University labs and technical colleges teach robotics and test control software on benches, where an industrial arm is too heavy, too costly and too strong to stand beside. They need a tabletop robotic arm with six driven axes and a parallel gripper. It must pick up small objects all round its base and run from a lab computer over USB.

Students switch it off in any pose. It may sink then, but it must know its joint angles when power returns, without a homing move. The labs store it in a cupboard, so one person with a hex key must be able to part the arm from its base without upsetting its adjustment. It bolts to benches with M6 or quarter-inch bolts, whose hole patterns differ.

The maker is a small robotics firm. It has CNC machining, sheet cutting and bending, welding, several kinds of 3D printing and an electronics bench. Its suppliers cast, mould, forge, extrude, cut gears, wind springs, heat-treat, plate and make circuit boards.

| Target | Value |
|---|---|
| Volume | 100 a year |
| Payload, held in any pose | 1.3 kg |
| Reach, shoulder axis to gripper palm | at least 550 mm |
| Slowest arm axis, without load | at least 45°/s |
| Turn of the base | at least 300° |
| Gripper opening | at least 80 mm |
| Return to a taught point, same approach | within 1 mm |
| Mass | at most 4 kg |
| Bench space for the base | 200 x 200 mm |
| Supply | 12 V DC, at most 66.5 W while holding |
| Surroundings | dry, indoors, 5 to 55 °C |
| Works cost | at most US$4,500 |

# The design

**What the shoulder has to hold**

I set the links at 266 mm for the upper arm, 224 mm for the forearm and 140 mm from wrist to palm. That gives 630 mm, so the hand can still work at 550 mm with the elbow bent.

The worst steady load is a level arm. The payload asks 1.3 x 9.81 x 0.63 = 8.0 N m. The links weigh an estimated 2.1 kg, centred about 0.36 m out, which adds another 7.4 N m. The shoulder therefore sees 15.4 N m. The elbow sees 4.6 N m from the payload and about 2.8 from its own links.

**One servo type, and a spring for the shoulder**

Seven servos of one type drive everything. Each gives 6 N m at stall on 12 V, 1.2 N m for continuous work and 378°/s, and has its encoder and driver inside. One type means one spare, one bus and one bulk price, which serves the cost aim.

The shoulder cannot be solved by gearing alone. Even at 550 mm reach it would need about 13.4 N m, so a ratio above 11, and would turn at 34°/s against the 45 asked. Two servos at 7:1 would give 16.8 N m, but they add a servo's price and double the current spent on holding.

I take 7:1 with an extension spring between a post above the shoulder and the upper arm. Its ends sit 52.5 and 157.5 mm from the axis. With the arm level it pulls 162 N on a lever of 49.8 mm, which is 8.1 N m. The servo is left with 7.3 N m there. Its worst place is a lean of about 64°, where the spring takes only 5.7 of 13.8 N m and leaves 8.1, against the rated 8.4.

| Axis | Ratio | Rated, N m | Needed, N m | Speed, °/s |
|---|---|---|---|---|
| Base | 4 | 4.8 | acceleration only | 94 |
| Shoulder | 7 | 8.4 | about 8.1, straight arm | 54 |
| Elbow | 7 | 8.4 | about 7.4 | 54 |
| Forearm roll | 3 | 3.6 | about 2.4 | 126 |
| Wrist | 4 | 4.8 | about 2.4 | 94 |
| Tool roll | 1 | 1.2 | load off centre | 378 |

At full reach the base turns about 0.9 kg m², so 4.8 N m brings it to speed in roughly 0.3 s. The tool axis holds the payload up to 94 mm off centre (1.2 / 12.75).

**Keeping tooth force off the servos**

All five stages use module 0.8 and the same 16-tooth steel pinion. Its pitch radius is 6.4 mm, so the tooth force is 1200 / (6.4 x cos 20°) = 200 N at rated torque and 1,000 N at stall. A pinion fixed to the servo's horn would put that on an output good for about 40 N sideways.

Instead, each pinion runs between two ball bearings in an aluminium carrier. Four pins in the horn stand loosely in the pinion's hub and pass on torque only. At stall the outer bearing takes 1,000 x 6.3 / 12.1 = 520 N, about a fifth above its static rating, so the current limit stored in the servo must keep it to 520 x 1.8 / 6 = 156 N.

The wheels are 8 mm wide. I estimate 420 to 450 MPa at their tooth roots at stall. That rules out 6061, which yields at 276 MPa, so they are 7075, which yields at 503. They are turned and then hobbed.

**Knowing the angle after a power cut**

A servo's encoder repeats every turn, which is every 51° at a 7:1 joint. A homing move is ruled out, so each geared joint has a ring magnet under its wheel and a Hall sensor board in its carrier. The board only has to name the right turn, within ±25.7° at the shoulder. The servo's encoder gives the fine angle.

**A frame of flat plates**

Cast links would need patterns and machining for 100 sets a year. Flat plates screwed to the servos' own lugs need neither patterns nor bends, and the servo cases become part of the frame. Base plate, side plates, arm plates and yoke end plates are all 6.35 mm 6061, so one sheet thickness serves them. They are laser-cut, then milled where a bearing, shaft or servo must fit. The yoke cheeks are 3.04 mm.

At each pitch joint a notch in the side plates sits on the servo's raised panel and keeps the horn in line with the carrier. A hardened 6 mm cross shaft carries the next link.

**A base that turns and comes apart**

The base servo stands beside the axis with its horn up. A 12 mm shoulder screw is the axle, with two 6001 bearings whose middles are 16 mm apart. The 15.4 N m of tilt loads each with about 1.0 kN, against a static rating near 2.4 kN. The servo's screws lie in slots, so the mesh is set without play.

The shoulder servo stands in a bracket on eight screws. Taking those out and pulling one plug frees the arm, and no gear mesh is touched. The bracket's two sides differ, so the arm goes back only one way. Long slots near all four edges of the 152.4 mm plate take either bolt.

**Two racks for the jaws**

Swinging fingers would need linkages to keep their faces parallel. One 36-tooth pinion between two opposed racks moves both jaws 45 mm in 179°, within one turn of the encoder. At rated torque each jaw presses with 0.85 x 1200 / 28.8 = 35 N. Rubber pads hold 1.3 kg if friction exceeds 0.18.

At stall the force is 177 N, which lifts the racks' tails against the palm. The palm is therefore printed solid, with two extra screws beside the pinion.

**Printed covers**

The base box, four gear covers, gripper housing and palm would need seven moulds. At 100 a year I print them in ABS.

**Wiring**

A three-wire bus runs from servo to servo outside the frame, in spiral wrap, with loops long enough for every joint. Inside routing would need hollow shafts, and the cross shafts are only 6 mm. The base holds a board with USB, an 8 A main fuse, a 5 A fuse for the arm and a 3 A fuse for the base servo. The supply, switch and arm plugs fit only their own sockets.

**Assembly and service**

Carriers are built on the bench with bearing, hub, pinion and sensor. The base drive comes first, then the shoulder, upper arm, elbow, forearm, wrist and gripper. A pinion's outer bearing reaches over the wheel's teeth, so it goes in after the wheel at every joint but the base, where the turntable is slid in under it. The spring is hooked on with the arm upright, where it pulls only 26 N. Zero marks are lined up once to store each joint's zero. With the arm off, the base box lifts 65 mm with its leads still plugged in.

**Check against the brief**

- Volume: met, no piece made for the arm needs a mould, a casting pattern or a die.
- Payload: missed in part. The straight arm holds 1.3 kg centred at the palm's face, with only about 4 % in hand. Centred at the finger tips, 38 mm further out, it asks about 8.6 N m of the shoulder, just over the rating. With a level forearm on a leaning upper arm the shoulder needs almost 10 N m, so only about 1.0 kg can be held there for good. The shoulder must go to 8:1, which gives 9.6 N m at 47°/s, with a second, lighter spring outside the left arm plate, clear of the cable, for the rest, to be worked out for the empty, folded arm too; a stall then loads the base bearings harder.
- Reach: met, 630 mm.
- Slowest axis: met, 54°/s, or 47°/s with the shoulder at 8:1.
- Base turn: met, 330°.
- Small objects all round the base: met. The arm reaches the missing 30° by leaning over backward, since shoulder, elbow and wrist travel equally to both sides. With these at 60°, 75° and 45° the finger tips would come to 176 + 133 - 158 - 179 = -28 mm, so they get down to the bench.
- Gripper opening: met, 90 mm.
- Return to a point: to be tested. One encoder step at every joint adds up to about 0.5 mm. From opposite sides, the drive pins' play alone gives 1.4 mm at the base.
- Mass: met. The parts add up to an estimated 3.4 kg, to be weighed.
- Bench space: met, a 152.4 mm plate with a cable loop behind it.
- Bench bolts: met. The slots take both bolt sizes and both hole grids. Opposite bolts stand 127 mm apart on a one-inch grid and 125 mm apart on a 25 mm grid. Slots 6.6 mm wide would suit only the first, and on the second bolts would fit in only two neighbouring slots. Each slot is therefore 7.6 mm wide, with the extra 1 mm, (127 - 125) / 2, toward the middle.
- USB: met, a micro USB port.
- Supply: 12 V met; 66.5 W to be tested.
- Surroundings: dry rooms call for no seals; 5 to 55 °C to be tested, with the payload held at 55 °C.
- Angles after a power cut: missed in part. The base, forearm roll and tool roll travel 330° under power, so no two angles of their travel read alike. With 400° the forearm's last 40° at each end would. But with no hard stops, all three can be turned by hand past half a turn from their zero when the power is off, and then read a whole turn out. The other 30° of the turn are left for hard stops that withstand a stall, which have still to be worked out.
- Parting arm and base: met, eight screws and one plug, or two plugs once the elbow has its own lead. The screws need fresh thread lock at each refit.
- Cost: not costed. Parts and working hours must be priced and added up against the US$4,500 before release. One servo type, one pinion for all five gear stages, one main plate thickness and printed covers serve it.

The weak spots here that have no change named stay open, as the labs have still to be asked about them. There are no brakes or hard stops on the arm joints. The rocker switch lies within the arm's sweep, so the 12 V lead has an emergency stop too. It is fixed to the bench at least 1 m from the base, since the finger tips reach 670 mm, and it lets the arm sink. A hand caught at stall would get 177 N from a jaw, so every servo's current is capped by a limit stored in it: at 1.8 N m for the shoulder and elbow, and at 1.2 N m for the rest, which leaves a jaw 35 N. The changes still called for here and above aren't in the model that follows, and its release waits for all of them. Full payload at full reach draws about 3 A, the rating of the bus plugs. The 5 A fuse doesn't protect them, so the servos from the elbow on need their own lead, and both arm leads a 3 A fuse each. The base servo's lead has one, since the 8 A fuse wouldn't protect its plugs. Wheel teeth, fingers and palm have little margin at stall and depend on the caps, which leave the teeth at most 450 x 1.8 / 6 = 135 MPa. The shoulder, elbow and wrist wheels lie open to the hand on their inner side; their tips are chamfered, but they can still pinch. Each cover needs a back plate, put in before the wheel and clear of the moving links. Without its cap a stalled shoulder could put 50 N m on the base bearings, or 3.1 kN each, which is above their static rating; within the cap it is 12.6 + 8.1 = 20.7 N m, or 1.3 kN each. A side push of about 8 N at the palm can make the elbow wheel's teeth touch the pinion's outer bearing while it lasts, so the 0.3 mm gap between them must be widened.

design.py (build123d, millimetres) builds the pieces and their assembly, and ends with product, the parts list, where each made piece names the folder of its shop programs. Its other words: bodies: what moves as one, the first standing still; joins: how the copies of a body hold; joints: a tree, each at 0 in the pose drawn; stops: copies that meet at the end of a range; couples: gears, screws, belts and cables; springs: their two ends; cables: drawn only; order: each copy with the way it comes from, and how far; show: about six seconds of the product at work; stands: false if it is held, hung or bolted down; mounted: what a wall, door or bench holds; yearly: how many are made in a year; spec: the ratings, loads, sizes and flows of such a product; drives: what moves each axis; tools: tool points with their payload. Part 1 of 3:

FILE: design.py
"""Six-axis tabletop arm with a parallel gripper: seven smart servos, five spur stages, an open aluminium frame."""
import math
from functools import cache

from build123d import *


# ---------------------------------------------------------------- axes, with the arm standing straight up
BOX_TOP = 64.75
J2_Z = 175.51
UPPER_ARM, FOREARM, PALM_AT, FINGER_H = 266.25, 224.05, 140.14, 38.48
J3_Z = J2_Z + UPPER_ARM
J5_Z = J3_Z + FOREARM
J4_X = 6.025
J6_X = J4_X + 23.16
TRAVEL = {"base": 330, "shoulder": 230, "elbow": 280, "forearm roll": 330, "wrist pitch": 200, "tool roll": 330}  # half to each side of upright
POSE = {"base": -90, "shoulder": -2, "elbow": 92, "forearm roll": 0, "wrist pitch": 84, "tool roll": 92}
JAW_STROKE, PAYLOAD = 45, 1.3

# ---------------------------------------------------------------- stock and holes
PLATE_T, CHEEK_T = 6.35, 3.04
CLEAR = {2.5: 2.7, 3: 3.4, 4: 4.5}
CAP_HEAD = {2.5: (4.5, 2), 3: (5.5, 2.5), 4: (7, 3)}  # ISO 4762: head, key
SUNK_HEAD = {2.5: (5.6, 1.5), 3: (6.72, 2), 4: (8.96, 2.5)}  # ISO 10642: head, key
BUTTON_HEAD = {2.5: (4.7, 1.4, 1.5), 5: (9.5, 2.75, 3)}  # ISO 7380: head, height, key
HEAD_BORE = 4.9  # counterbore for an M2.5 cap screw
NUT_AF, NUT_H = 5, 2  # ISO 4032 M2.5
LEAD_IN, WIDE_LEAD_IN = 0.3, 0.8
CORNER_R = 3.3  # milled inside corners
RUN = 0.05  # end play of the shoulder
MARK_W, MARK_L, NOTCH_DEPTH = 1.2, 7, 0.4  # zero marks: each pair is lined up once, to store the joint's zero

# ---------------------------------------------------------------- Dynamixel MX-64AT: output axis on Z, foot toward -Y
SERVO_W, SERVO_TOP, SERVO_FOOT = 40.2, 13, -48.1
LUG_Z, LUG_T, NUT_SINK = 17, 3, 1
BODY_W, BODY_FOOT = 29, -42.3
PANEL_W, PANEL_Z, PANEL_FOOT, REAR_PANEL_W = 27, 20.5, -40.5, 17
LABEL_Y, LABEL_SIZE, LED_Y = -27, (19, 10), -10.5
LUG_X, LUG_Y, FOOT_X, FOOT_Y = 17.3, (4, -18, -40), 11, -45.3
HORN_D, HORN_Z, HORN_T, HORN_PCD, HORN_BOSS_D, HORN_BOSS_H = 28, 23.5, 4.2, 22, 10, 2
PLUG_X, PLUG_Y, PLUG_SIZE = 17.3, -28, (5.2, 11, 11)
UPPER_LUGS, MIDDLE_LUGS, LOWER_LUGS = ([(s * LUG_X, y) for s in (-1, 1)] for y in LUG_Y)
FOOT_LUGS = [(s * FOOT_X, FOOT_Y) for s in (-1, 1)]
SIDE_LUGS = UPPER_LUGS + MIDDLE_LUGS + LOWER_LUGS
SERVO_RATED, SERVO_STALL, SERVO_SPEED = 1.2, 6.0, 378  # N m, N m, degrees a second
RELIEF_W = 28.8  # notch or window that clears the servo's raised panel and horn
REGISTER_W, REGISTER_R = PANEL_W + 0.04, 2.5  # a milled notch that sits on the panel: it fixes the gears' centres, and takes the tooth force off the screws

# ---------------------------------------------------------------- spur stages; heights count from the servo's front lugs
MODULE, PINION_TEETH, SHIFT = 0.8, 16, 0.3
# Tooth thinning. Gravity closes the play of the pitch joints; the base has least, since its mesh is set by sliding its servo
BACKLASH = {"pinion": 0.02, "base": 0.02, "shoulder": 0.08, "elbow": 0.08, "forearm roll": 0.05, "wrist pitch": 0.08}
RATIO = {"base": 4, "shoulder": 7, "elbow": 7, "forearm roll": 3, "wrist pitch": 4, "tool roll": 1}
TEETH = {axis: PINION_TEETH * ratio for axis, ratio in RATIO.items()}
CENTRES = {axis: MODULE * (PINION_TEETH + teeth) / 2 for axis, teeth in TEETH.items()}
HEX_AF, HEX_PLAY = 5.5, 0.03
PILOT_D = 10.05  # recess for the horn's boss
PINION_W, WHEEL_AT, WHEEL_W = 8.4, 12, 8  # a stalled servo puts 420 to 450 MPa on the wheels' tooth roots, against a yield of 503
HUB_END = 25.3
WEB_T, RIM_T = 2.5, 3
TIP_BREAK = 0.3  # the pitch wheels lie open to the hand on one side: their tips are chamfered, and the teeth deburred
SPIGOT_D, SPIGOT_H, SPIGOT_ROOM, SPIGOT_PLAY = 16, 1.2, 1.4, 0.04
SHOULDER_HUB_D, SHOULDER_PCD = 40, 28
YOKE_HUB_D, YOKE_PCD = 29, 22
WHEEL_THREAD, WHEEL_DRILL = 7, 9
DOWEL, ROLL_DOWEL = (4, 8), (2.5, 6)  # ISO 2338: one in each wheel clocks its link, from a blind slot
DOWEL_OUT, DOWEL_ROOM, DOWEL_PRESS, DOWEL_PLAY, DOWEL_FLOAT, DOWEL_ANGLE = 2, 0.2, 0.02, 0.02, 0.2, 67.5
BEARINGS = {"606": (6, 17, 6), "F696": (6, 15, 5), "6801": (12, 21, 5), "6001": (12, 28, 8), "6701": (12, 18, 4), "6700": (10, 15, 3)}
SEATS = {size: outside - (0.015 if outside > 18 else 0.01) for size, (_, outside, _) in BEARINGS.items()}  # N7 housings
FLANGE_D, FLANGE_T = 17, 1.2  # of the F696
RING_RELIEF_D = 13.5  # a shoulder of this bore touches the outer ring only

# ---------------------------------------------------------------- pinion carriers: each pinion runs between two bearings of its own, and the servo gives it torque only
DRIVE_PIN, DRIVE_PIN_THREAD, DRIVE_HOLE_D = (2.5, 5), 3, 2.6  # ISO 2342: the plain shanks of four headless screws in the horn stand loosely in the hub's flange
HUB_AT, HUB_FLANGE_T, HUB_STEP_D, HUB_STEP, HUB_RECESS_D = 6.75, 0.8, 13.4, 0.15, HORN_BOSS_D + 0.3  # the hub stays clear of the horn and its boss
PINION_STEP_D, PINION_STEP, BOND = 11, 0.2, 0.02  # the last is the gap for retaining compound
INNER_AT = HUB_AT + HUB_FLANGE_T + HUB_STEP
PINION_AT = INNER_AT + BEARINGS["6701"][2]
OUTER_AT = PINION_AT + PINION_W + PINION_STEP
TURRET_TOP = OUTER_AT + BEARINGS["6700"][2]
HORN_ROOM, CARRIER_H, WHEEL_FLOOR = 8.8, 13, WHEEL_AT - 0.5
TURRET_D, ROLL_TURRET_D, TURRET_BORE, WHEEL_PLAY = 20, 18, 15.4, 0.5
CARRIER_HEAD = [(5, -11), (20.6, 3.9), (16.5, 10)]  # half of a pitch carrier's head: chin, ear and waist
CARRIER_R, STRAP_TOP, STRAP_FROM, STRAP_END_W = 2.5, 9.5, 15.5, 12
KEY_PLAY, KEY_H = 0.07, 2.5  # two keys are bedded in the side plate's notch, and take the tooth force
KEY_X, KEY_Y = (9, REGISTER_W / 2 - KEY_PLAY), (7, SERVO_TOP - 0.2)
CAP_T, CAP_END, CAP_HEAD_D, CAP_WING = 5.2, 17.5, 33, [(SERVO_W / 2, -25), (25.5, -30.5), (25.5, -37), (14.5, SERVO_FOOT)]  # the base's carrier caps its servo
CARRIER_PLAY, TURRET_GAP = 0.3, 0.2  # to the covers, beside a carrier and over it

# ---------------------------------------------------------------- joint sensors: a three-axis Hall chip under a ring magnet on each wheel gives the joint's angle as soon as the power is on
MAGNET, MAGNET_SINK, BASE_MAGNET, MAGNET_PLAY = (22, 27, 1.5), 0.5, (34.1, 39, 3), 0.1  # bore, outside, thickness
MAGNET_ROOM, MAGNET_EDGE = 0.6, 0.3
SENSOR_SIZE, SENSOR_R, SENSOR_T, SENSOR_PLAY, SENSOR_RIM = (24, 12), 2.5, 0.8, 0.2, 1
SENSOR_CHIP, SENSOR_SOCKET, SENSOR_NOTCH_W = (0, -1), (6.7, 2.65), 5.6  # on the board; the notch is for its plug
SH_SOCKET, SH_MOUTH, SH_PLUG, SH_FACE = (5, 2.9, 4.25), (3.6, 1.4, 1.4), (4, 2.6, 2), 2.58  # JST SH of three pins: width, height and depth, and its face from its origin
# The board's middle from the wheel's axis, the floor of its pocket, and the way that its socket faces
PITCH_SENSOR, ROLL_SENSOR, BASE_SENSOR = ((12, -6.5), PLATE_T + 0.8, 0), ((0, -13.8), PLATE_T + 0.8, -90), ((-18.3, -15.4), 4.5, -140)

# ---------------------------------------------------------------- gear covers
COVER_TOP, COVER_SKIN, COVER_EDGE = TURRET_TOP + 0.9, 1.6, 0.6
BIG_COVER_R, WRIST_COVER_R, COVER_WALL = 48.2, 29.2, 2.2
LOBE_R, EAR_R, EAR_BLEND = 16.7, 5.8, 2
LOBE_DROP = 2.5  # the lobe's wall goes on down between the side plate's legs
LIMITER_D, LIMITER_L = 4, 4  # steel sleeves in the ears carry the screws' pull to the carrier
EAR_SEAT = CARRIER_H + LIMITER_L - PLATE_T
SHOULDER_SKIRT_CUT, ELBOW_SKIRT_CUT, SKIRT_FROM = 5.2, 2, -33.4  # the big covers are shallower round the wheel than round the pinion

# ---------------------------------------------------------------- base
BASE_SIZE, BASE_R = 152.4, 8
SLOT_AT, SLOT_L, SLOT_W = 63, 107.6, 7.6  # for M6 or 1/4 inch square-neck bolts, 125 or 127 apart
BOX_SIZE, BOX_R, BOX_WALL, BOX_HOLE_D, BOX_EDGE = 107, 5.5, 2.4, 59, 0.8
BOX_SCREW_AT, BOX_BOSS_D = 47.5, 9
USB_AT, USB_SIZE = (-29.2, 34.5), (10.5, 5)
USB_TAB_W, USB_TAB_L, USB_WALL = 13, 1, 1.1  # the socket stands on a tab of the board, behind a thinned wall, so that a micro B plug goes home
JACK_AT, JACK_SIZE = (-8, 35.5), (9, 11)
SWITCH_AT, SWITCH_HOLE_D, SWITCH_BEZEL_D = (21.4, 36.5), 20.2, 23
GROMMET_AT, GROMMET_HOLE_D = (-33.5, 53), 12.7
SWITCH_KEY, PANEL_PLAY, BARB = (2.2, 1), 0.4, 0.7
BASE_SERVO_ANGLE = -23  # bearing of the base servo's axis
BASE_SERVO_AT = tuple(CENTRES["base"] * f(math.radians(BASE_SERVO_ANGLE)) for f in (math.cos, math.sin))
BASE_LUG_Z = PLATE_T + 2 * LUG_Z
MESH_TRAVEL, MESH_SEAT, MESH_WINDOW_W = 0.5, 2.8, PANEL_W + 0.8  # the base servo's screws lie in slots that point at the axle
GUARD_Z, GUARD_T, GUARD_LOBE_D = 51, 1.6, CAP_HEAD_D + 2  # a wall under the box's top keeps the leads off the gears
BLOCK_X, BLOCK_W, BLOCK_FOOT_H = (-16, 9), 40, 11
COLUMN_X, COLUMN_W, COLUMN_TOP = (-11, 9), 22, 45
BLOCK_BOSS_D, BLOCK_BOSS_H, BLOCK_SPIGOT_H = 17, 1, 2
BLOCK_SCREWS = [(x, y) for x in (-11.5, 4.5) for y in (-15.5, 15.5)]
BASE_AXLE = dict(d=12, length=40, thread=10, thread_l=16, head_d=18, head_h=9, key=6)  # ISO 7379
LOW_BEARING_Z = COLUMN_TOP + BLOCK_BOSS_H
TOP_BEARING_Z = 62
AXLE_HEAD_Z = TOP_BEARING_Z + BEARINGS["6001"][2]
REGISTER_DEPTH = BASE_AXLE["length"] - (AXLE_HEAD_Z - LOW_BEARING_Z) + 0.5  # the shoulder stays off the floor, so the head clamps the inner rings
BASE_WHEEL_HUB_D, BASE_WHEEL_PAD_D, BASE_RELIEF_D = 34, 46, 24
BRACKET_D, BRACKET_FLAT, BRACKET_Z = 57, 27.7, 61.2
BRACKET_SPIGOT_D, BRACKET_SPIGOT_H = 30, 2
BRACKET_NECK_Z, BOX_POCKET_Z = BASE_LUG_Z + TURRET_TOP + 0.5, BASE_LUG_Z + TURRET_TOP + 0.4  # room over the base pinion's outer bearing
SHOULDER_SERVO_Z = J2_Z - CENTRES["shoulder"]
FLOOR_Z = SHOULDER_SERVO_Z + SERVO_FOOT  # the servo stands on it with its holes in line
LEDGE_Z, EAR_Z, EAR_T, FORK_PLAY = 82.5, 87.7, 3.2, 0.2
EAR_GAPS = {1: PANEL_W + FORK_PLAY, -1: REAR_PANEL_W + 1}  # right and left: the arm goes in one way only
FLUTE_D, FLUTE_DEPTH = 4.763, 0.3  # the bracket's zero mark
BRACKET_DOWEL = (19, 0)
BRACKET_SCREWS = [(x, y) for x in (-6.3, 6.3) for y in (-19, 19)]
BOARD_X, BOARD_Y, BOARD_NOTCH, BOARD_T = (-49.5, -17.5), (-50.5, 41), 8.5, 1.6
BOARD_HOLES = [(-45.5, -37.5), (-21.5, -37.5), (-45.5, 37), (-21.5, 37)]
BOARD_PLUGS = {"jack": (-42, -9.5), "switch": (-42.7, 3), "arm": (-33.5, 31), "base servo": (-44.5, 16.5)}
# No two sockets of the board take the same plug: JST VH of two pins for the jack and of three for the arm, Molex Mini-Fit Jr. for the switch, Molex 5267 for the base servo
VH_PITCH, VH_PINS = 3.96, {"jack": 2, "arm": 3}
MINI_FIT_PITCH, MINI_FIT_BODY, MINI_FIT_CATCH = 4.2, (9.6, 5.4), (1.4, 3.4)
SOCKET_TURNS = {"jack": 180, "switch": 0, "arm": 180}
SOCKET_H, MATED_H = {"jack": 11.15, "switch": 11.85, "arm": 11.15}, {"jack": 16.5, "switch": 22, "arm": 16.5}  # above the board
SOCKET_FLOOR, SOCKET_WALL, SOCKET_GRIP = 0.8, 0.7, 0.02
STANDOFF_H = 25
BOARD_TOP = PLATE_T + STANDOFF_H + BOARD_T

# ---------------------------------------------------------------- link plates, shafts and spring
LINK_W, LEG_PAST, PLATE_HEAD, PLATE_CORNER_R = 40.2, 3.3, 9, 11
POST_W, ANCHOR_AT, POST_ROOT_R = 14, 52.5, 6
ARM_EAR_PAST, ARM_NOTCH_W, ARM_NOTCH_AT, PACKER_FOOT = 3.6, REAR_PANEL_W + 1, -40.9, -50
SHAFT_D, SHAFT_SLIP, SHAFT_PRESS, JOURNAL_D = 6, 0.01, 0.03, 5.975
COLLAR_D, COLLAR_T, COLLAR_BORE, COLLAR_SINK = 8.8, 1, 11, 2.1
SLEEVE_D, SLEEVE_BORE, NOSE_D, NOSE_L = 17, 6.1, 9, 1
ARM_NOSE_L = 2  # reaches through the left arm plate's shoulder
LEFT_PLATE_AT = HUB_END - 2 * LUG_Z - 2 * PLATE_T  # outer face, from the shoulder servo's front lugs
ARM_SLEEVE_L = 13.8  # only the right one locates the arm, so the servo case's width doesn't count
ARM_BEARING_AT = -ARM_SLEEVE_L - RUN - BEARINGS["606"][2]
ARM_SEAT_DEPTH = LEFT_PLATE_AT + PLATE_T - ARM_BEARING_AT
SPACER_AT, SPACER_D, SPACER_L = 157.5, 11, 2 * LUG_Z + PLATE_T  # faced to the measured width over its servo and packer
SPRING_AT, HOOK_D, HOOK_W = -5.6, 7, 2.65  # plane of the spring from the front lugs; seats of its hooks
BOBBIN_D, BOBBIN_L, BOBBIN_BORE = 16, 10, 4.2
SPRING_D, SPRING_WIRE, SPRING_COILS, SPRING_HOOKS, SPRING_TENSION = 18, 2.36, 37, (13, 10.5), 23  # the last is the initial tension, N
SPRING_WOUND_L = (SPRING_COILS + 1) * SPRING_WIRE + sum(SPRING_HOOKS)
SPRING_RATE = 81500 * SPRING_WIRE ** 4 / (8 * (SPRING_D - SPRING_WIRE) ** 3 * SPRING_COILS)
POST_GROOVE_Y, POST_GROOVE_DEPTH = (37, 47), 3.7  # room for the coil with the arm swung right down

# ---------------------------------------------------------------- yokes
CHEEK_W, CHEEK_PITCH = 29, 10
REBATE = 0.5  # each cheek has a shoulder under the end plate
ELBOW_REACH, WRIST_REACH = 79, 38.7
END_SERVO_AT = J4_X + CENTRES["forearm roll"] + LUG_Z  # servo axis from the end plate's left edge
END_L = J4_X + LUG_Z + HUB_END - J6_X + END_SERVO_AT
END_R, END_DRILL = 4, 11
CHEEK_GAP = END_L - HUB_END - 2 * LUG_Z - PLATE_T
# A wave spring between collar and cheek bearing holds the wheel on its carrier's nose, over the +-0.6 that servo case and plates may add up to.
# The elbow's is a light one, so that it doesn't spread the long cheeks and tilt the wheel
WAVE_BORE, WAVE_D, WAVE_H = 6.4, 8.6, CHEEK_GAP - FLANGE_T + COLLAR_SINK - COLLAR_T

# ---------------------------------------------------------------- forearm stage; heights count from its servo's front lugs
J4_LUG_AT = ELBOW_REACH + 2 * LUG_Z
DECK_H, DECK_W, DECK_R, DECK_POCKET, DECK_SEAT = CARRIER_H, 41.6, 4, 3.7, 9
DECK_WELL_D, DECK_FLOOR, DECK_BOSS_D = 40, WHEEL_FLOOR, 14.6
FORK_AT, FORK_BASE_AT = 22.4, 25
WRIST_SERVO_AT = FOREARM - CENTRES["wrist pitch"] - J4_LUG_AT
FORK_FLOOR = WRIST_SERVO_AT + SERVO_FOOT  # the servo stands on it with its holes in line
# The axle is part of the spacer. It ends short of the upper inner ring, so its screw clamps both rings
ROLL_AXLE_D, ROLL_AXLE_TOP, ROLL_THREAD, ROLL_THREAD_L, ROLL_DRILL = 11.99, FORK_FLOOR - 0.4, 5, 12, 14
ROLL_WASHER = (5.3, 15, 0, 2)  # DIN 7349 M5
FORK_BASE_W, FORK_W, FORK_EAR_T, FORK_FLARE_AT, FORK_EAR_TOP, FORK_R = 30, 37, 3, 33, 37, 2
ROLL_HUB_D, FORK_PCD, ROLL_RELIEF_D, FORK_SPIGOT_D, FORK_SPIGOT_H = 29.8, 25.5, 19, 21, 1.5
ROLL_COVER_R, ROLL_LOBE_R, ROLL_COVER_H, ROLL_EAR_R, ROLL_EAR_SEAT = 22.6, 10.3, COVER_TOP - DECK_H, 4, 3
ROLL_EARS = [(s * 16.5, 17 - CENTRES["forearm roll"]) for s in (-1, 1)]  # about the servo's axis

# ---------------------------------------------------------------- gripper: Z counts from the wrist axis, the jaw that opens toward +Y has its rack on the -X side
TOOL_FACE = WRIST_REACH + LUG_Z + HORN_Z
TOOL_PLATE_AT, TOOL_PLATE_TOP, TOOL_PLATE_T, TOOL_SEAT = 82, 86.6, 1.8, 84
HOUSING_AT, HOUSING_L, HOUSING_W, HOUSING_R, HOUSING_WALL, TOOL_LEDGE = 80.6, 98, 46.4, 3, 2.8, 0.8
BULGE_W, BULGE_ROOM_W, BULGE_ROOM_END = 35.6, 33, -48.6
GRIP_SERVO_Z = 107.6
GRIP_DECK_TOP, GRIP_DECK_T, GRIP_RIM_T = 131.2, 2.4, 4
PALM_L, PALM_W, PALM_R, PALM_CEILING = 111, 59.5, 2.5, 136
PALM_SCREWS = [(x, y) for y in (42.5, -51.7) for x in (-8.2, 8.2)]
# A grip at the finger tips lifts the racks' tails against the palm, so two more screws hold it down beside the pinion, from inside the housing
INNER_PALM_SCREWS, INNER_INSERT_DEPTH, PINION_ROOM_L = [(x, 20) for x, _ in PALM_SCREWS[:2]], 7, 24
HOUSING_SCREW_Y, HOUSING_SCREW_Z = (-9, -31), 84.5
WINDOW_Z, WINDOW_SIZE = 117, (10, 13)  # cable window
RACK_MODULE, GRIP_TEETH, GRIP_BACKLASH, GRIP_PINION_W = 0.8, 36, 0.08, 4.6
RACK_PITCH_X = RACK_MODULE * GRIP_TEETH / 2
GRIP_EFFICIENCY = 0.85  # teeth and guides are greased
GRIP_STALL = GRIP_EFFICIENCY * 1000 * SERVO_STALL / (2 * RACK_PITCH_X)  # N on each jaw; a fifth of it at the rated torque
RACK_BACK, RACK_Y, RACK_Z, RACK_STEP_Z = 25.4, (-52, 16), (131.3, 135.7), 135.1
TONGUE_W, TONGUE_H, TONGUE_Y, SLIDE_PLAY = 3, 1.6, (-47, 4), 0.2
FINGER_W, FINGER_T, FINGER_R, FINGER_GAP, PAD_T = 47.7, 3.2, 2.5, 0.5, 0.8
# The foot lies in a channel of its rack, with one screw before the blade and one behind it
FOOT_W, FOOT_T, FOOT_PLAY, TOE_Y, TOE_ROOT_Y, NECK_R, FINGER_SCREW_Y = 6, 3.5, 0.1, -9.5, -3.5, 1.25, (-6.7, 12.8)
GUSSET = (5.5, 14)  # behind the neck, so that a stalled grip at the tips doesn't bend the finger
CABLE_D = 6.5

UP = (Align.CENTER, Align.CENTER, Align.MIN)
DOWN = (Align.CENTER, Align.CENTER, Align.MAX)


# ================================================================ shared sketches
def level(z):
    return Plane.XY.offset(z)


def polar(r, degrees, about=(0, 0)):
    return about[0] + r * math.cos(math.radians(degrees)), about[1] + r * math.sin(math.radians(degrees))


def circle_of(pcd, count, start=0):
    return [polar(pcd / 2, start + 360 * k / count) for k in range(count)]


def shifted(points, dy):
    return [(x, y + dy) for x, y in points]


def patch(xs, ys, radius=0, mode=Mode.ADD):
    """A rectangle between two x and two y, in the open sketch."""
    size = abs(xs[1] - xs[0]), abs(ys[1] - ys[0])
    with Locations((sum(xs) / 2, sum(ys) / 2)):
        return RectangleRounded(*size, radius, mode=mode) if radius else Rectangle(*size, mode=mode)


def across(width):
    return -width / 2, width / 2


def corners(sketch, *points):
    return [sketch.vertices().sort_by_distance((x, y, 0))[0] for x, y in points]


def both_sides(x, y):
    return (-x, y), (x, y)


def bores(points, d, z0, z1):
    """Flat-bottomed holes along Z, in the open part."""
    with Locations(*[(x, y, z0) for x, y in points]):
        Cylinder(d / 2, z1 - z0, align=UP, mode=Mode.SUBTRACT)


def lead_in(d, z, opens=1, at=(0, 0)):
    """The chamfer at the mouth of a fitting bore that opens up (1) or down (-1), in the open part."""
    with Locations(Pos(*at, z) * Rot(0 if opens < 0 else 180, 0, 0)):
        Cone(d / 2 + LEAD_IN, d / 2, LEAD_IN, align=UP, mode=Mode.SUBTRACT)


def slots(points, width, travel, angle, z0, z1):
    """Short slots along Z, in the open part."""
    with BuildSketch(level(z0)) as sketch:
        with Locations(*points):
            SlotOverall(width + travel, width, rotation=angle)
    extrude(sketch.sketch, z1 - z0, mode=Mode.SUBTRACT)


def dowel_depth(dowel):
    return dowel[1] - DOWEL_OUT + 0.8


def dowel_hole(dowel, at, top):
    """The reamed hole that holds a dowel, in the open part."""
    bores([at], dowel[0] - DOWEL_PRESS, top - dowel_depth(dowel), top)


def dowel_slot(dowel, at, face):
    """Room for a dowel's end in an underside. It is free toward the axis, since the spigot centres."""
    slots([at], dowel[0] + DOWEL_PLAY, DOWEL_FLOAT, math.degrees(math.atan2(at[1], at[0])), face, face + DOWEL_OUT + DOWEL_ROOM)


def zero_mark(place, length=MARK_L):
    """A V groove in the XY plane of a place, from its origin toward -Y, in the open part."""
    with Locations(place * Pos(0, -length / 2) * Rot(0, 45, 0)):
        Box(MARK_W / math.sqrt(2), length, MARK_W / math.sqrt(2), mode=Mode.SUBTRACT)


def zero_notch(radius):
    """A V in the tip of a link's round end, in the open sketch."""
    Polygon(*both_sides(MARK_W / 2, -radius), (0, NOTCH_DEPTH - radius), align=None, mode=Mode.SUBTRACT)


def turned(profile):
    """The half section of a round piece, from (diameter, z) corners."""
    with BuildSketch(Plane.XZ) as section:
        with BuildLine():
            Polyline(*[(d / 2, z) for d, z in profile], close=True)
        make_face()
    return section.sketch


def tip_diameter(module, teeth, shift=0):
    return module * (teeth + 2 + 2 * shift)


def gear_sketch(module, teeth, shift, backlash, z=0):
    """20 degree involute teeth, the first on +X."""
    pressure, pitch_r = math.radians(20), module * teeth / 2
    base_r, tip_r, root_r = pitch_r * math.cos(pressure), tip_diameter(module, teeth, shift) / 2, pitch_r - module * (1.25 - shift)
    thickness = module * (math.pi / 2 + 2 * shift * math.tan(pressure)) - backlash

    def half(r):
        roll = math.acos(min(base_r / r, 1))
        return math.degrees(thickness / (2 * pitch_r) + math.tan(pressure) - pressure - math.tan(roll) + roll)

    start_r = max(base_r, root_r)
    flank = (start_r, 0.6 * start_r + 0.4 * tip_r, tip_r)
    with BuildSketch(level(z)) as wheel:
        edges = []
        for k in range(teeth):
            at, following = 360 * k / teeth, 360 * (k + 1) / teeth
            for side in (-1, 1):
                edges.append(Edge.make_three_point_arc(*[polar(r, at + side * half(r)) for r in flank]))
                if root_r < start_r:
                    edges.append(Edge.make_line(polar(root_r, at + side * half(root_r)), polar(start_r, at + side * half(start_r))))
            edges.append(Edge.make_three_point_arc(*[polar(tip_r, at + side * half(tip_r)) for side in (-1, 0, 1)]))
            edges.append(Edge.make_three_point_arc(polar(root_r, at + half(root_r)), polar(root_r, (at + following) / 2), polar(root_r, following - half(root_r))))
        make_face(edges)
    return wheel.sketch


def panel_relief(width=RELIEF_W):
    """What a plate leaves free for the servo's raised panel, about the servo's axis."""
    with BuildSketch() as relief:
        patch(across(width), (PANEL_FOOT - 0.4, SERVO_TOP + 0.4), CORNER_R)
    return relief.sketch


def panel_register(ys, stock=0):
    """What sits closely on that panel between two y."""
    with BuildSketch() as register:
        patch(across(REGISTER_W - 2 * stock), (ys[0] + stock, ys[1] - stock), REGISTER_R)
    return register.sketch


# ================================================================ bought parts
@cache
def make_servo_case():
    half_w = SERVO_W / 2
    lug = [(half_w - 3, SERVO_TOP), (half_w, SERVO_TOP - 3), (half_w, SERVO_FOOT + 6.1), (half_w - 5.8, SERVO_FOOT)]
    step_y = LUG_Y[2] + ARM_EAR_PAST + 0.6
    rear = [(PANEL_W / 2, SERVO_TOP), (PANEL_W / 2, step_y), (REAR_PANEL_W / 2, step_y), (REAR_PANEL_W / 2, PANEL_FOOT)]
    with BuildPart() as case:
        with BuildSketch():
            patch(across(BODY_W), (BODY_FOOT, SERVO_TOP), 2)
        extrude(amount=LUG_Z - LUG_T, both=True)
        with BuildSketch(level(-LUG_Z), level(LUG_Z - LUG_T)):
            Polygon(*lug[::-1], *[(-x, y) for x, y in lug], align=None)
        extrude(amount=LUG_T)
        with BuildSketch(level(LUG_Z)):
            patch(across(PANEL_W), (PANEL_FOOT, SERVO_TOP), 3)
        extrude(amount=PANEL_Z - LUG_Z)
        chamfer(case.edges().group_by(Axis.Z)[-1], 0.8)
        with BuildSketch(level(-PANEL_Z)) as back:
            Polygon(*rear[::-1], *[(-x, y) for x, y in rear], align=None)
            fillet(back.vertices().group_by(Axis.Y)[-1], 3)
            fillet(back.vertices().group_by(Axis.Y)[0], 2)
        extrude(amount=PANEL_Z - LUG_Z)
        chamfer(case.edges().group_by(Axis.Z)[0], 0.5)
        # bus sockets
        for side in (-1, 1):
            with BuildSketch(level(LUG_T - LUG_Z)):
                patch((side * BODY_W / 2, side * half_w), (PLUG_Y - 6.2, PLUG_Y + 6.2))
            extrude(amount=LUG_Z - LUG_T - PLUG_SIZE[2] / 2)
            with Locations((side * PLUG_X, PLUG_Y, -PLUG_SIZE[2] / 2)):
                Box(3.6, 9, 4, align=DOWN, mode=Mode.SUBTRACT)
        bores(SIDE_LUGS + FOOT_LUGS, 2.5, LUG_Z - LUG_T, LUG_Z)
        bores(SIDE_LUGS + FOOT_LUGS, CLEAR[2.5], -LUG_Z, LUG_T - LUG_Z)
        with BuildSketch(level(LUG_T - NUT_SINK - LUG_Z)):
            for points, turn in ((SIDE_LUGS, 30), (FOOT_LUGS, 0)):
                with Locations(*points):
                    RegularPolygon(NUT_AF / 2 + 0.05, 6, major_radius=False, rotation=turn)
        extrude(amount=NUT_SINK, mode=Mode.SUBTRACT)
        # horn recess, output bearing, idler seat with its insert, lamp window, label field and vents
        bores([(0, 0)], HORN_D + 0.6, HORN_Z - HORN_T - 0.2, PANEL_Z)
        bores([(0, 0)], 10.1, 9, PANEL_Z)
        bores([(0, 0)], 16, -PANEL_Z, 0.6 - PANEL_Z)
        revolve(turned([(5, 1.5 - PANEL_Z), (5, 3 - PANEL_Z), (8, 3 - PANEL_Z), (8, -PANEL_Z), (0, -PANEL_Z), (0, 7 - PANEL_Z), (3, 7 - PANEL_Z), (3, 1.5 - PANEL_Z)]), Axis.Z, mode=Mode.SUBTRACT)
        slots([(0, LED_Y)], 1.6, 2, 0, -PANEL_Z, 0.5 - PANEL_Z)
        with BuildSketch(level(PANEL_Z)):
            with Locations((0, LABEL_Y)):
                RectangleRounded(*LABEL_SIZE, 1)
        extrude(amount=-0.2, mode=Mode.SUBTRACT)
        with Locations(*[(x, BODY_FOOT, 9.3 - 3.35 * row) for x in (-5.3, 5.3) for row in range(5)]):
            Box(7, 3, 1.5, mode=Mode.SUBTRACT)
    return case.part


@cache
def make_servo_horn():
    under, top = HORN_Z - HORN_T, HORN_Z + HORN_BOSS_H
    with BuildPart() as horn:
        revolve(turned([(0, 9.05), (10, 9.05), (10, under), (HORN_D, under), (HORN_D, HORN_Z), (HORN_BOSS_D, HORN_Z), (HORN_BOSS_D, top - LEAD_IN), (HORN_BOSS_D - 2 * LEAD_IN, top), (0, top)]), Axis.Z)
        bores(circle_of(HORN_PCD, 8), 2.5, under, HORN_Z)
    return horn.part


@cache
def make_bus_plug():
    with BuildPart() as plug:
        Box(*PLUG_SIZE)
        with Locations((0, 0, -PLUG_SIZE[2] / 2)):
            Box(3.64, 9, 3.8, align=DOWN)  # friction lock
        with Locations(*[(0, y, PLUG_SIZE[2] / 2) for y in (-2.5, 0, 2.5)]):  # Molex 5264, 2.5 pitch
            Box(2.4, 1.8, 2, align=DOWN, mode=Mode.SUBTRACT)
    return plug.part


def vh_section(pins, grow=0):
    """The keyed room in a JST VH socket, about the middle of its pins."""
    row = (pins - 1) * VH_PITCH
    with BuildSketch() as section:
        patch(across(row + 2.5 + 2 * grow), (-4.1 - grow, 1.3 + grow))
        patch(across(row + 0.1 + 2 * grow), (0, 3 + grow))
    return section.sketch


def mini_fit_section(grow=0):
    """The keyed room in a Molex Mini-Fit Jr. socket of two pins, whose catch lies toward +X."""
    length, width = (size - 2 * SOCKET_WALL + 2 * grow for size in MINI_FIT_BODY)
    with BuildSketch() as section:
        Rectangle(length, width)
        patch((0, length / 2 + MINI_FIT_CATCH[0]), across(MINI_FIT_CATCH[1] - 2 * SOCKET_WALL + 2 * grow))
    return section.sketch


def socket_section(name, grow=0):
    return vh_section(VH_PINS[name], grow) if name in VH_PINS else mini_fit_section(grow)


def make_board_plug(name):
    """JST VHR or Molex 5557; the board's face is z = 0."""
    pitch, pins, cavity = (VH_PITCH, VH_PINS[name], 1.2) if name in VH_PINS else (MINI_FIT_PITCH, 2, 2.8)
    with BuildPart() as plug:
        extrude(Pos(0, 0, SOCKET_FLOOR) * socket_section(name, SOCKET_GRIP), SOCKET_H[name] - SOCKET_FLOOR)
        extrude(Pos(0, 0, SOCKET_H[name]) * socket_section(name, SOCKET_WALL), MATED_H[name] - SOCKET_H[name])
        with BuildSketch(level(SOCKET_FLOOR)):
            with GridLocations(pitch, 0, pins, 1):
                Rectangle(cavity, cavity)
        extrude(amount=SOCKET_H[name] - SOCKET_FLOOR, mode=Mode.SUBTRACT)
    return plug.part


@cache
def make_sensor_plug():
    """JST SHR; the socket's face is z = 0."""
    with BuildPart() as plug:
        Box(SH_MOUTH[0] + 2 * SOCKET_GRIP, *SH_MOUTH[1:], align=DOWN)
        chamfer(plug.edges().group_by(Axis.Z)[0], LEAD_IN)
        Box(*SH_PLUG, align=UP)
    return plug.part


def hex_socket(key, top):
    with BuildSketch(level(top)) as socket:
        RegularPolygon(key / 2, 6, major_radius=False)
    return socket.sketch


@cache
def make_cap_screw(d, length):
    head, key = CAP_HEAD[d]
    with BuildPart() as screw:
        revolve(turned([(0, -length), (0.76 * d, -length), (d, 0.12 * d - length), (d, 0), (head, 0), (head, 0.9 * d), (0.9 * head, d), (0, d)]), Axis.Z)
        extrude(hex_socket(key, d), -0.55 * d, mode=Mode.SUBTRACT)
    return screw.part


@cache
def make_button_screw(d, length):
    head, height, key = BUTTON_HEAD[d]
    with BuildPart() as screw:
        revolve(turned([(0, -length), (0.76 * d, -length), (d, 0.12 * d - length), (d, 0), (head, 0), (head, 0.15 * height), (0.91 * head, 0.4 * height), (0.4 * head, height), (0, height)]), Axis.Z)
        extrude(hex_socket(key, height), -0.65 * height, mode=Mode.SUBTRACT)
    return screw.part


@cache
def make_headless_screw(d, length):
    """Its origin is where the thread runs out into the plain shank."""
    top = length - DRIVE_PIN_THREAD
    with BuildPart() as screw:
        revolve(turned([(0, -DRIVE_PIN_THREAD), (0.76 * d, -DRIVE_PIN_THREAD), (d, 0.12 * d - DRIVE_PIN_THREAD), (d, top - LEAD_IN), (d - 2 * LEAD_IN, top), (0, top)]), Axis.Z)
        with Locations((0, 0, top)):
            Box(d, 0.4, 0.9, align=DOWN, mode=Mode.SUBTRACT)
    return screw.part


@cache
def make_dowel(d, length):
    with BuildPart() as dowel:
        Cylinder(d / 2, length, align=UP)
        chamfer(dowel.edges().filter_by(GeomType.CIRCLE), 0.1 * d)
    return dowel.part


@cache
def make_sunk_screw(d, length):
    head, key = SUNK_HEAD[d]
    with BuildPart() as screw:
        revolve(turned([(0, -length), (0.8 * d, -length), (d, 0.1 * d - length), (d, (d - head) / 2), (head, 0), (0, 0)]), Axis.Z)
        extrude(hex_socket(key, 0), -0.44 * d, mode=Mode.SUBTRACT)
    return screw.part


def make_shoulder_screw(d, length, thread, thread_l, head_d, head_h, key):
    tip = -length - thread_l
    with BuildPart() as screw:
        revolve(turned([(0, tip), (thread - 1.5, tip), (thread, tip + 0.75), (thread, -length), (d - 2 * LEAD_IN, -length), (d - 0.02, LEAD_IN - length), (d - 0.02, 0), (head_d, 0), (head_d, head_h - 0.6), (head_d - 1.2, head_h), (0, head_h)]), Axis.Z)
        extrude(hex_socket(key, head_h), -0.55 * head_h, mode=Mode.SUBTRACT)
    return screw.part


@cache
def make_nut():
    with BuildPart() as nut:
        extrude(hex_socket(NUT_AF, 0), NUT_H)
        bores([(0, 0)], 2.5, 0, NUT_H)
    return nut.part


@cache
def make_ring(bore, outside, z0, z1):
    """A plain ring: washer, insert, limiter, race or spring."""
    with BuildPart() as ring:
        revolve(turned([(bore, z0), (outside, z0), (outside, z1), (bore, z1)]), Axis.Z)
    return ring.part


@cache
def make_magnet(bore, outside, thickness):
    with BuildPart() as ring:
        add(make_ring(bore, outside, 0, thickness))
        chamfer(ring.edges().filter_by(GeomType.CIRCLE), MAGNET_EDGE)
    return ring.part


def race_diameters(size):
    bore, outside, _ = BEARINGS[size]
    return bore + 0.32 * (outside - bore), bore + 0.68 * (outside - bore)


def make_inner_ring(size):
    return make_ring(BEARINGS[size][0], race_diameters(size)[0], 0, BEARINGS[size][2])


@cache
def make_outer_ring(size):
    _, outside, width = BEARINGS[size]
    inner, shield = race_diameters(size)
    with BuildPart() as ring:
        revolve(turned([(inner + 0.1, 0.3), (shield, 0.3), (shield, 0), (outside, 0), (outside, width), (shield, width), (shield, width - 0.3), (inner + 0.1, width - 0.3)]), Axis.Z)
        if size.startswith("F"):
            revolve(turned([(outside, 0), (FLANGE_D, 0), (FLANGE_D, FLANGE_T), (outside, FLANGE_T)]), Axis.Z)
    return ring.part


@cache
def make_standoff():
    with BuildPart() as standoff:
        extrude(hex_socket(5.5, 0), STANDOFF_H)
        bores([(0, 0)], 3, 0, 8)
        bores([(0, 0)], 3, STANDOFF_H - 8, STANDOFF_H)
    return standoff.part


def snap_barbs(half_width):
    """Two catches behind the box's wall, on a part that is pushed in from +Z."""
    with BuildSketch(Plane.XZ) as barbs:
        Polygon((half_width - 1, -BOX_WALL - 4), (half_width, -BOX_WALL - 4), (half_width + BARB, -BOX_WALL), (half_width - 1, -BOX_WALL), align=None)
        mirror(about=Plane.YZ)
    return barbs.sketch


def make_switch():
    body_d = SWITCH_HOLE_D - PANEL_PLAY
    with BuildPart() as switch:
        revolve(turned([(0, -16), (body_d, -16), (body_d, 0), (SWITCH_BEZEL_D, 0), (SWITCH_BEZEL_D, 0.8), (body_d - 1, 2), (0, 2)]), Axis.Z)
        with Locations((0, 0, 2)):
            Cylinder(8.3, 5, align=UP)
        with BuildSketch(Plane.YZ):  # the rocker's two faces
            Polygon((-9, 6.4), (0, 3.4), (9, 2.6), (9, 8), (-9, 8), align=None)
        extrude(amount=9, both=True, mode=Mode.SUBTRACT)
        extrude(snap_barbs(body_d / 2), 2, both=True)
        with Locations((0, body_d / 2, 0)):  # key against turning
            Box(SWITCH_KEY[0] - PANEL_PLAY, 2 * SWITCH_KEY[1], 6, align=DOWN)
        with Locations((0, -3.5, -16), (0, 3.5, -16)):
            Box(4.8, 0.8, 6, align=DOWN)
    return switch.part


def make_jack():
    w, h = JACK_SIZE
    with BuildPart() as jack:
        Box(w, h, 0.8, align=DOWN)
        Box(w - 1 - PANEL_PLAY, h - 1 - PANEL_PLAY, 14, align=DOWN)
        extrude(snap_barbs((w - 1 - PANEL_PLAY) / 2), 2, both=True)
        bores([(0, 0.6)], 6.3, -10, 0)
        with Locations((0, 0.6, -10)):
            Cylinder(1.25, 8.5, align=UP)
        with Locations((0, -3, -14), (0, 3, -14)):
            Box(3, 0.5, 4, align=DOWN)
    return jack.part


def make_grommet():
    """The two halves of a strain relief bushing, shut on the cable."""
    body_d, head_d = GROMMET_HOLE_D - PANEL_PLAY, GROMMET_HOLE_D + 2.5
    with BuildPart() as grommet:
        revolve(turned([(CABLE_D, 3.5), (head_d - 2, 3.5), (head_d, 2.5), (head_d, 0), (body_d, 0), (body_d, -6.5), (CABLE_D, -6.5)]), Axis.Z)
        extrude(snap_barbs(body_d / 2), 1.5, both=True)
    return grommet.part


# ================================================================ gears
HUB_SCREWS = circle_of(HORN_PCD, 4, 45)
HUB_BOSS_H = PINION_AT - HUB_AT - 0.1  # it ends inside the inner ring, which the pinion seats on
HUB_H, HUB_RECESS = PINION_AT + PINION_W - HUB_AT, HORN_ROOM - HUB_AT


def pinion_hub_profile():
    stub_d, journal, shoulder = 6.6, BEARINGS["6701"][0] - BOND, INNER_AT - HUB_AT
    return [(0, HUB_H), (stub_d - 1.6, HUB_H), (stub_d, HUB_H - 0.8), (stub_d, HUB_BOSS_H), (journal - 2 * LEAD_IN, HUB_BOSS_H), (journal, HUB_BOSS_H - LEAD_IN), (journal, shoulder),
            (HUB_STEP_D, shoulder), (HUB_STEP_D, HUB_FLANGE_T), (HORN_D, HUB_FLANGE_T), (HORN_D, 0), (HUB_RECESS_D + 2 * LEAD_IN, 0), (HUB_RECESS_D, LEAD_IN), (HUB_RECESS_D, HUB_RECESS), (0, HUB_RECESS)]


@cache
def make_pinion_hub():
    with BuildPart() as hub:
        revolve(turned(pinion_hub_profile()), Axis.Z)
        with BuildSketch(level(HUB_BOSS_H)):
            Circle(HUB_STEP_D / 2)
            RegularPolygon((HEX_AF - HEX_PLAY) / 2, 6, major_radius=False, mode=Mode.SUBTRACT)
        extrude(amount=HUB_H - HUB_BOSS_H, mode=Mode.SUBTRACT)
        bores(HUB_SCREWS, DRIVE_HOLE_D, 0, HUB_FLANGE_T)
    return hub.part


PINION_H = TURRET_TOP - PINION_AT


def pinion_journal_profile():
    journal, shoulder = BEARINGS["6700"][0] - BOND, PINION_W + PINION_STEP
    return [(journal - 2 * LEAD_IN, PINION_H), (journal, PINION_H - LEAD_IN), (journal, shoulder), (PINION_STEP_D, shoulder), (PINION_STEP_D, PINION_W)]

@cache
def make_pinion():
    with BuildPart() as pinion:
        extrude(gear_sketch(MODULE, PINION_TEETH, SHIFT, BACKLASH["pinion"]), PINION_W)
        revolve(turned([(0, PINION_H), *pinion_journal_profile(), (0, PINION_W)]), Axis.Z)
        extrude(hex_socket(HEX_AF, 0), PINION_H, mode=Mode.SUBTRACT)
    return pinion.part


def seat_profile(size, relief_d, depth, magnet=True):
    """A bearing seat that opens at z = 0, inside the recess that centres the magnet, with its shoulder and the room behind it."""
    seat, width, mouth = SEATS[size], BEARINGS[size][2], MAGNET_SINK * magnet
    recess = [(MAGNET[1] + MAGNET_PLAY, 0), (MAGNET[1] + MAGNET_PLAY, mouth)] * magnet
    return recess + [(seat + 2 * LEAD_IN, mouth), (seat, mouth + LEAD_IN), (seat, width), (relief_d, width), (relief_d, depth)]


def wheel_hub_profile(hub_d):
    end, spigot = HUB_END - WHEEL_AT, SPIGOT_D - SPIGOT_PLAY
    return [(hub_d, WHEEL_W), (hub_d, end), (spigot, end), (spigot, end + SPIGOT_H - LEAD_IN), (spigot - 2 * LEAD_IN, end + SPIGOT_H)]


def web_diameters(axis, hub_d):
    return hub_d + 2, MODULE * (TEETH[axis] - 2.5 - 2 * SHIFT) - 2 * RIM_T


def dowel_at(pcd):
    return polar(pcd / 2, DOWEL_ANGLE)


WHEEL_ROOM = BEARINGS["606"][2] + 1.5


def tip_chamfer(axis, face, inward):
    """From a face of the wheel out past its tips, at 45 degrees."""
    tip = tip_diameter(MODULE, TEETH[axis], -SHIFT)
    return [(tip - 2 * TIP_BREAK, face), (tip + 2 * TIP_BREAK, face + inward * 2 * TIP_BREAK)]


def pitch_wheel(axis, hub_d, pcd, webbed):
    """Wheel of a pitch joint: a bearing in its plain side, a hub with eight tapped holes and a dowel on the other."""
    end = HUB_END - WHEEL_AT
    with BuildPart() as wheel:
        extrude(gear_sketch(MODULE, TEETH[axis], -SHIFT, BACKLASH[axis]), WHEEL_W)
        for face, inward in ((0, 1), (WHEEL_W, -1)):
            start, past = tip_chamfer(axis, face, inward)
            revolve(turned([start, past, (past[0], face)]), Axis.Z, mode=Mode.SUBTRACT)
        revolve(turned([(0, WHEEL_W), *wheel_hub_profile(hub_d), (0, end + SPIGOT_H)]), Axis.Z)
        revolve(turned([(0, 0), *seat_profile("606", RING_RELIEF_D, WHEEL_ROOM), (0, WHEEL_ROOM)]), Axis.Z, mode=Mode.SUBTRACT)
        if webbed:
            inner, outer = web_diameters(axis, hub_d)
            revolve(turned([(inner, WEB_T), (outer, WEB_T), (outer, WHEEL_W), (inner, WHEEL_W)]), Axis.Z, mode=Mode.SUBTRACT)
        bores(circle_of(pcd, 8), 2.5, end - WHEEL_DRILL, end)
        dowel_hole(DOWEL, dowel_at(pcd), end)
    return wheel.part


def make_shoulder_wheel():
    return pitch_wheel("shoulder", SHOULDER_HUB_D, SHOULDER_PCD, True)


def make_elbow_wheel():
    return pitch_wheel("elbow", YOKE_HUB_D, YOKE_PCD, True)


def make_wrist_wheel():
    return pitch_wheel("wrist pitch", YOKE_HUB_D, YOKE_PCD, False)


def socket_profile(d, depth, top):
    """The recess for a spigot, from its floor to its mouth."""
    return [(d, top - depth - 0.2), (d, top - LEAD_IN), (d + 2 * LEAD_IN, top)]


BASE_TEETH_AT = BASE_LUG_Z + WHEEL_AT - LOW_BEARING_Z
BASE_WHEEL_H = BRACKET_Z - LOW_BEARING_Z
ROLL_WHEEL_H = FORK_AT - WHEEL_AT
FORK_DOWEL = (FORK_PCD / 2, 0)


def make_base_wheel():
    socket = socket_profile(BRACKET_SPIGOT_D, BRACKET_SPIGOT_H, BASE_WHEEL_H)
    with BuildPart() as wheel:
        extrude(gear_sketch(MODULE, TEETH["base"], -SHIFT, BACKLASH["base"], BASE_TEETH_AT), WHEEL_W)
        Cylinder(BASE_WHEEL_HUB_D / 2, BASE_TEETH_AT, align=UP)
        with Locations((0, 0, BASE_TEETH_AT)):
            Cylinder(BASE_WHEEL_PAD_D / 2, BASE_WHEEL_H - BASE_TEETH_AT, align=UP)
        revolve(turned([(0, 0), *seat_profile("6001", BASE_RELIEF_D, socket[0][1], magnet=False), *socket, (0, BASE_WHEEL_H)]), Axis.Z, mode=Mode.SUBTRACT)
        bores(BRACKET_SCREWS, 3, BASE_TEETH_AT, BASE_WHEEL_H)
        dowel_hole(DOWEL, BRACKET_DOWEL, BASE_WHEEL_H)
    return wheel.part


def make_forearm_wheel():
    socket = socket_profile(FORK_SPIGOT_D, FORK_SPIGOT_H, ROLL_WHEEL_H)
    with BuildPart() as wheel:
        extrude(gear_sketch(MODULE, TEETH["forearm roll"], -SHIFT, BACKLASH["forearm roll"]), WHEEL_W)
        Cylinder(ROLL_HUB_D / 2, ROLL_WHEEL_H, align=UP)
        revolve(turned([(0, 0), *seat_profile("6801", ROLL_RELIEF_D, socket[0][1]), *socket, (0, ROLL_WHEEL_H)]), Axis.Z, mode=Mode.SUBTRACT)
        bores(circle_of(FORK_PCD, 4, 45), 2.5, 0, ROLL_WHEEL_H)
        dowel_hole(ROLL_DOWEL, FORK_DOWEL, ROLL_WHEEL_H)
    return wheel.part


# ================================================================ pinion carriers and joint sensors: the servo's axis is the origin, its front lugs are z = 0
WHEEL_AXIS = {**{axis: (0, CENTRES[axis]) for axis in ("shoulder", "elbow", "wrist pitch")}, "forearm roll": (0, -CENTRES["forearm roll"]), "base": polar(CENTRES["base"], BASE_SERVO_ANGLE)}
OUTER_SEAT = BEARINGS["6700"][1] + BOND


def wheel_room_d(axis):
    return tip_diameter(MODULE, TEETH[axis], -SHIFT) + 2 * WHEEL_PLAY


def turret(d):
    """The tower round a pinion with its two seats and the room for horn and hub, in the open part.
    The wheel's room opens the outer seat over a fifth of its round; the tooth force points away from there."""
    with Locations((0, 0, CARRIER_H)):
        Cylinder(d / 2, TURRET_TOP - CARRIER_H, align=UP)
    revolve(turned([(0, 0), (RELIEF_W, 0), (RELIEF_W, HORN_ROOM), (SEATS["6701"] + 2 * LEAD_IN, HORN_ROOM), (SEATS["6701"], HORN_ROOM + LEAD_IN), (SEATS["6701"], PINION_AT), (TURRET_BORE, PINION_AT),
                    (TURRET_BORE, OUTER_AT), (OUTER_SEAT, OUTER_AT), (OUTER_SEAT, TURRET_TOP), (0, TURRET_TOP)]), Axis.Z, mode=Mode.SUBTRACT)
    lead_in(OUTER_SEAT, TURRET_TOP)


def sensor_place(axis):
    at, floor, faces = {"base": BASE_SENSOR, "forearm roll": ROLL_SENSOR}.get(axis, PITCH_SENSOR)
    return Pos(*WHEEL_AXIS[axis]) * Pos(*at, floor) * Rot(0, 0, faces - 90)


def sensor_outline(grow=0):
    with BuildSketch() as outline:
        RectangleRounded(*[size + 2 * grow for size in SENSOR_SIZE], SENSOR_R + grow)
    return outline.sketch


def sensor_pocket(axis, top, notch=True):
    """The pocket that the board is bonded into, with a notch for its plug, in the open part."""
    place = sensor_place(axis)
    with BuildSketch(Plane(place)) as pocket:
        add(sensor_outline(SENSOR_PLAY))
        if notch:
            patch([SENSOR_SOCKET[0] + x for x in across(SENSOR_NOTCH_W)], (0, SENSOR_SIZE[1]))
    extrude(pocket.sketch, top - place.position.Z, mode=Mode.SUBTRACT)


SENSOR_MOUTH = Plane((SENSOR_SOCKET[0], SENSOR_SOCKET[1] + SH_FACE, SENSOR_T + SH_SOCKET[1] / 2), x_dir=(-1, 0, 0), z_dir=(0, 1, 0)).location


@cache
def make_sensor_board():
    """The bare board, with its socket."""
    with BuildPart() as board:
        extrude(sensor_outline(), SENSOR_T)
        with Locations(SENSOR_MOUTH):
            Box(*SH_SOCKET, align=DOWN)
            Box(*SH_MOUTH, align=DOWN, mode=Mode.SUBTRACT)
    return board.part


def pitch_carrier_outline(axis, grow=0):
    """A head round the pinion, and a strap to the cross shaft with the sensor beside it."""
    (x, y, _), (length, width) = sensor_place(axis).position, (size / 2 + SENSOR_PLAY + SENSOR_RIM for size in SENSOR_SIZE)
    strap = [(x + width, y - length + SENSOR_RIM), (x + width, y + length), (-STRAP_END_W / 2, y + length)]
    with BuildSketch() as outline:
        Polygon(*CARRIER_HEAD, *strap, *[(-x, y) for x, y in CARRIER_HEAD[::-1]], align=None)
        ears = corners(outline, *both_sides(*CARRIER_HEAD[1]))
        fillet([corner for corner in outline.vertices() if corner not in ears], CORNER_R)
        fillet(corners(outline, *both_sides(*CARRIER_HEAD[1])), CARRIER_R)
        if grow:
            offset(amount=grow)
    return outline.sketch


def carrier_keys():
    """The two keys, with what lies between them."""
    with BuildSketch() as keys:
        patch(across(2 * KEY_X[1]), KEY_Y)
        fillet(keys.vertices().group_by(Axis.Y)[-1], REGISTER_R + 0.2)
    return keys.sketch


def pitch_carrier(axis):
    """It lies on the side plate under the cover's screws. The cross shaft fixes its centres, and its nose spaces the wheel."""
    shaft_at = WHEEL_AXIS[axis]
    with BuildPart() as carrier:
        with BuildSketch(level(PLATE_T)):
            add(carrier_keys())
            patch(across(2 * KEY_X[0]), KEY_Y, mode=Mode.SUBTRACT)
        extrude(amount=-KEY_H)
        extrude(Pos(0, 0, PLATE_T) * pitch_carrier_outline(axis), CARRIER_H - PLATE_T)
        turret(TURRET_D)
        bores([shaft_at], wheel_room_d(axis), WHEEL_FLOOR, TURRET_TOP)
        bores([shaft_at], 2 * (CENTRES[axis] - STRAP_FROM), STRAP_TOP, WHEEL_FLOOR)
        with Locations((*shaft_at, STRAP_TOP)):
            Cylinder(NOSE_D / 2, WHEEL_AT - STRAP_TOP, align=UP)
        bores([shaft_at], SHAFT_D + BOND, PLATE_T, WHEEL_AT)
        lead_in(SHAFT_D + BOND, PLATE_T, -1, shaft_at)
        bores(UPPER_LUGS, CLEAR[2.5], PLATE_T, CARRIER_H)
        sensor_pocket(axis, CARRIER_H)
    return carrier.part


@cache
def make_pitch_carrier():
    return pitch_carrier("elbow")


def make_wrist_carrier():
    return pitch_carrier("wrist pitch")


CAP_SCREWS = UPPER_LUGS + FOOT_LUGS
CAP_SLOT_L = 2  # the upper screws' counterbores open outward
CAP_SLOTS = [(polar(CAP_SLOT_L / 2, angle, lug), angle) for lug, angle in zip(UPPER_LUGS, (180, 0))]
CAP_REGISTER_Y = (PANEL_FOOT - 0.02, SERVO_TOP + 0.02)
BASE_MAGNET_ROOM_D = BASE_MAGNET[1] + 2 * MAGNET_ROOM


def base_carrier_outline():
    with BuildSketch() as outline:
        Polygon((SERVO_W / 2, CAP_END), (-SERVO_W / 2, CAP_END), (-SERVO_W / 2, SERVO_FOOT), *CAP_WING[::-1], align=None)
        fillet(outline.vertices(), CORNER_R)
    return outline.sketch


def make_base_carrier():
    """It sits on the servo's panel, and slides into mesh with the servo."""
    with BuildPart() as carrier:
        extrude(base_carrier_outline(), CAP_T)
        Cylinder(CAP_HEAD_D / 2, CARRIER_H, align=UP)
        turret(TURRET_D)
        extrude(panel_register(CAP_REGISTER_Y), DECK_POCKET, mode=Mode.SUBTRACT)
        lead_in(RELIEF_W, 0, -1)
        bores([WHEEL_AXIS["base"]], wheel_room_d("base"), WHEEL_FLOOR, TURRET_TOP)
        bores([WHEEL_AXIS["base"]], BASE_MAGNET_ROOM_D, CAP_T, WHEEL_FLOOR)
        bores(CAP_SCREWS, CLEAR[2.5], 0, CAP_T)
        for at, angle in CAP_SLOTS:
            slots([at], HEAD_BORE, CAP_SLOT_L, angle, CAP_T, CARRIER_H)
        sensor_pocket("base", CAP_T, notch=False)
    return carrier.part


# ================================================================ base
BASE_SERVO = Pos(*BASE_SERVO_AT) * Rot(0, 0, 180)
BASE_SERVO_SCREWS = [tuple((BASE_SERVO * Pos(*lug)).position)[:2] for lug in UPPER_LUGS + LOWER_LUGS]
BOX_SCREWS = [(x * BOX_SCREW_AT, y * BOX_SCREW_AT) for x in (-1, 1) for y in (-1, 1)]
BASE_SUNK_HOLES = {3: BOX_SCREWS + BOARD_HOLES, 4: BLOCK_SCREWS}


def base_plate_outline():
    window = BASE_SERVO * panel_relief(width=MESH_WINDOW_W)
    with BuildSketch() as outline:
        RectangleRounded(BASE_SIZE, BASE_SIZE, BASE_R)
        with PolarLocations(SLOT_AT, 4):
            SlotOverall(SLOT_L, SLOT_W, rotation=90, mode=Mode.SUBTRACT)
        add(window, mode=Mode.SUBTRACT)
    return outline.sketch
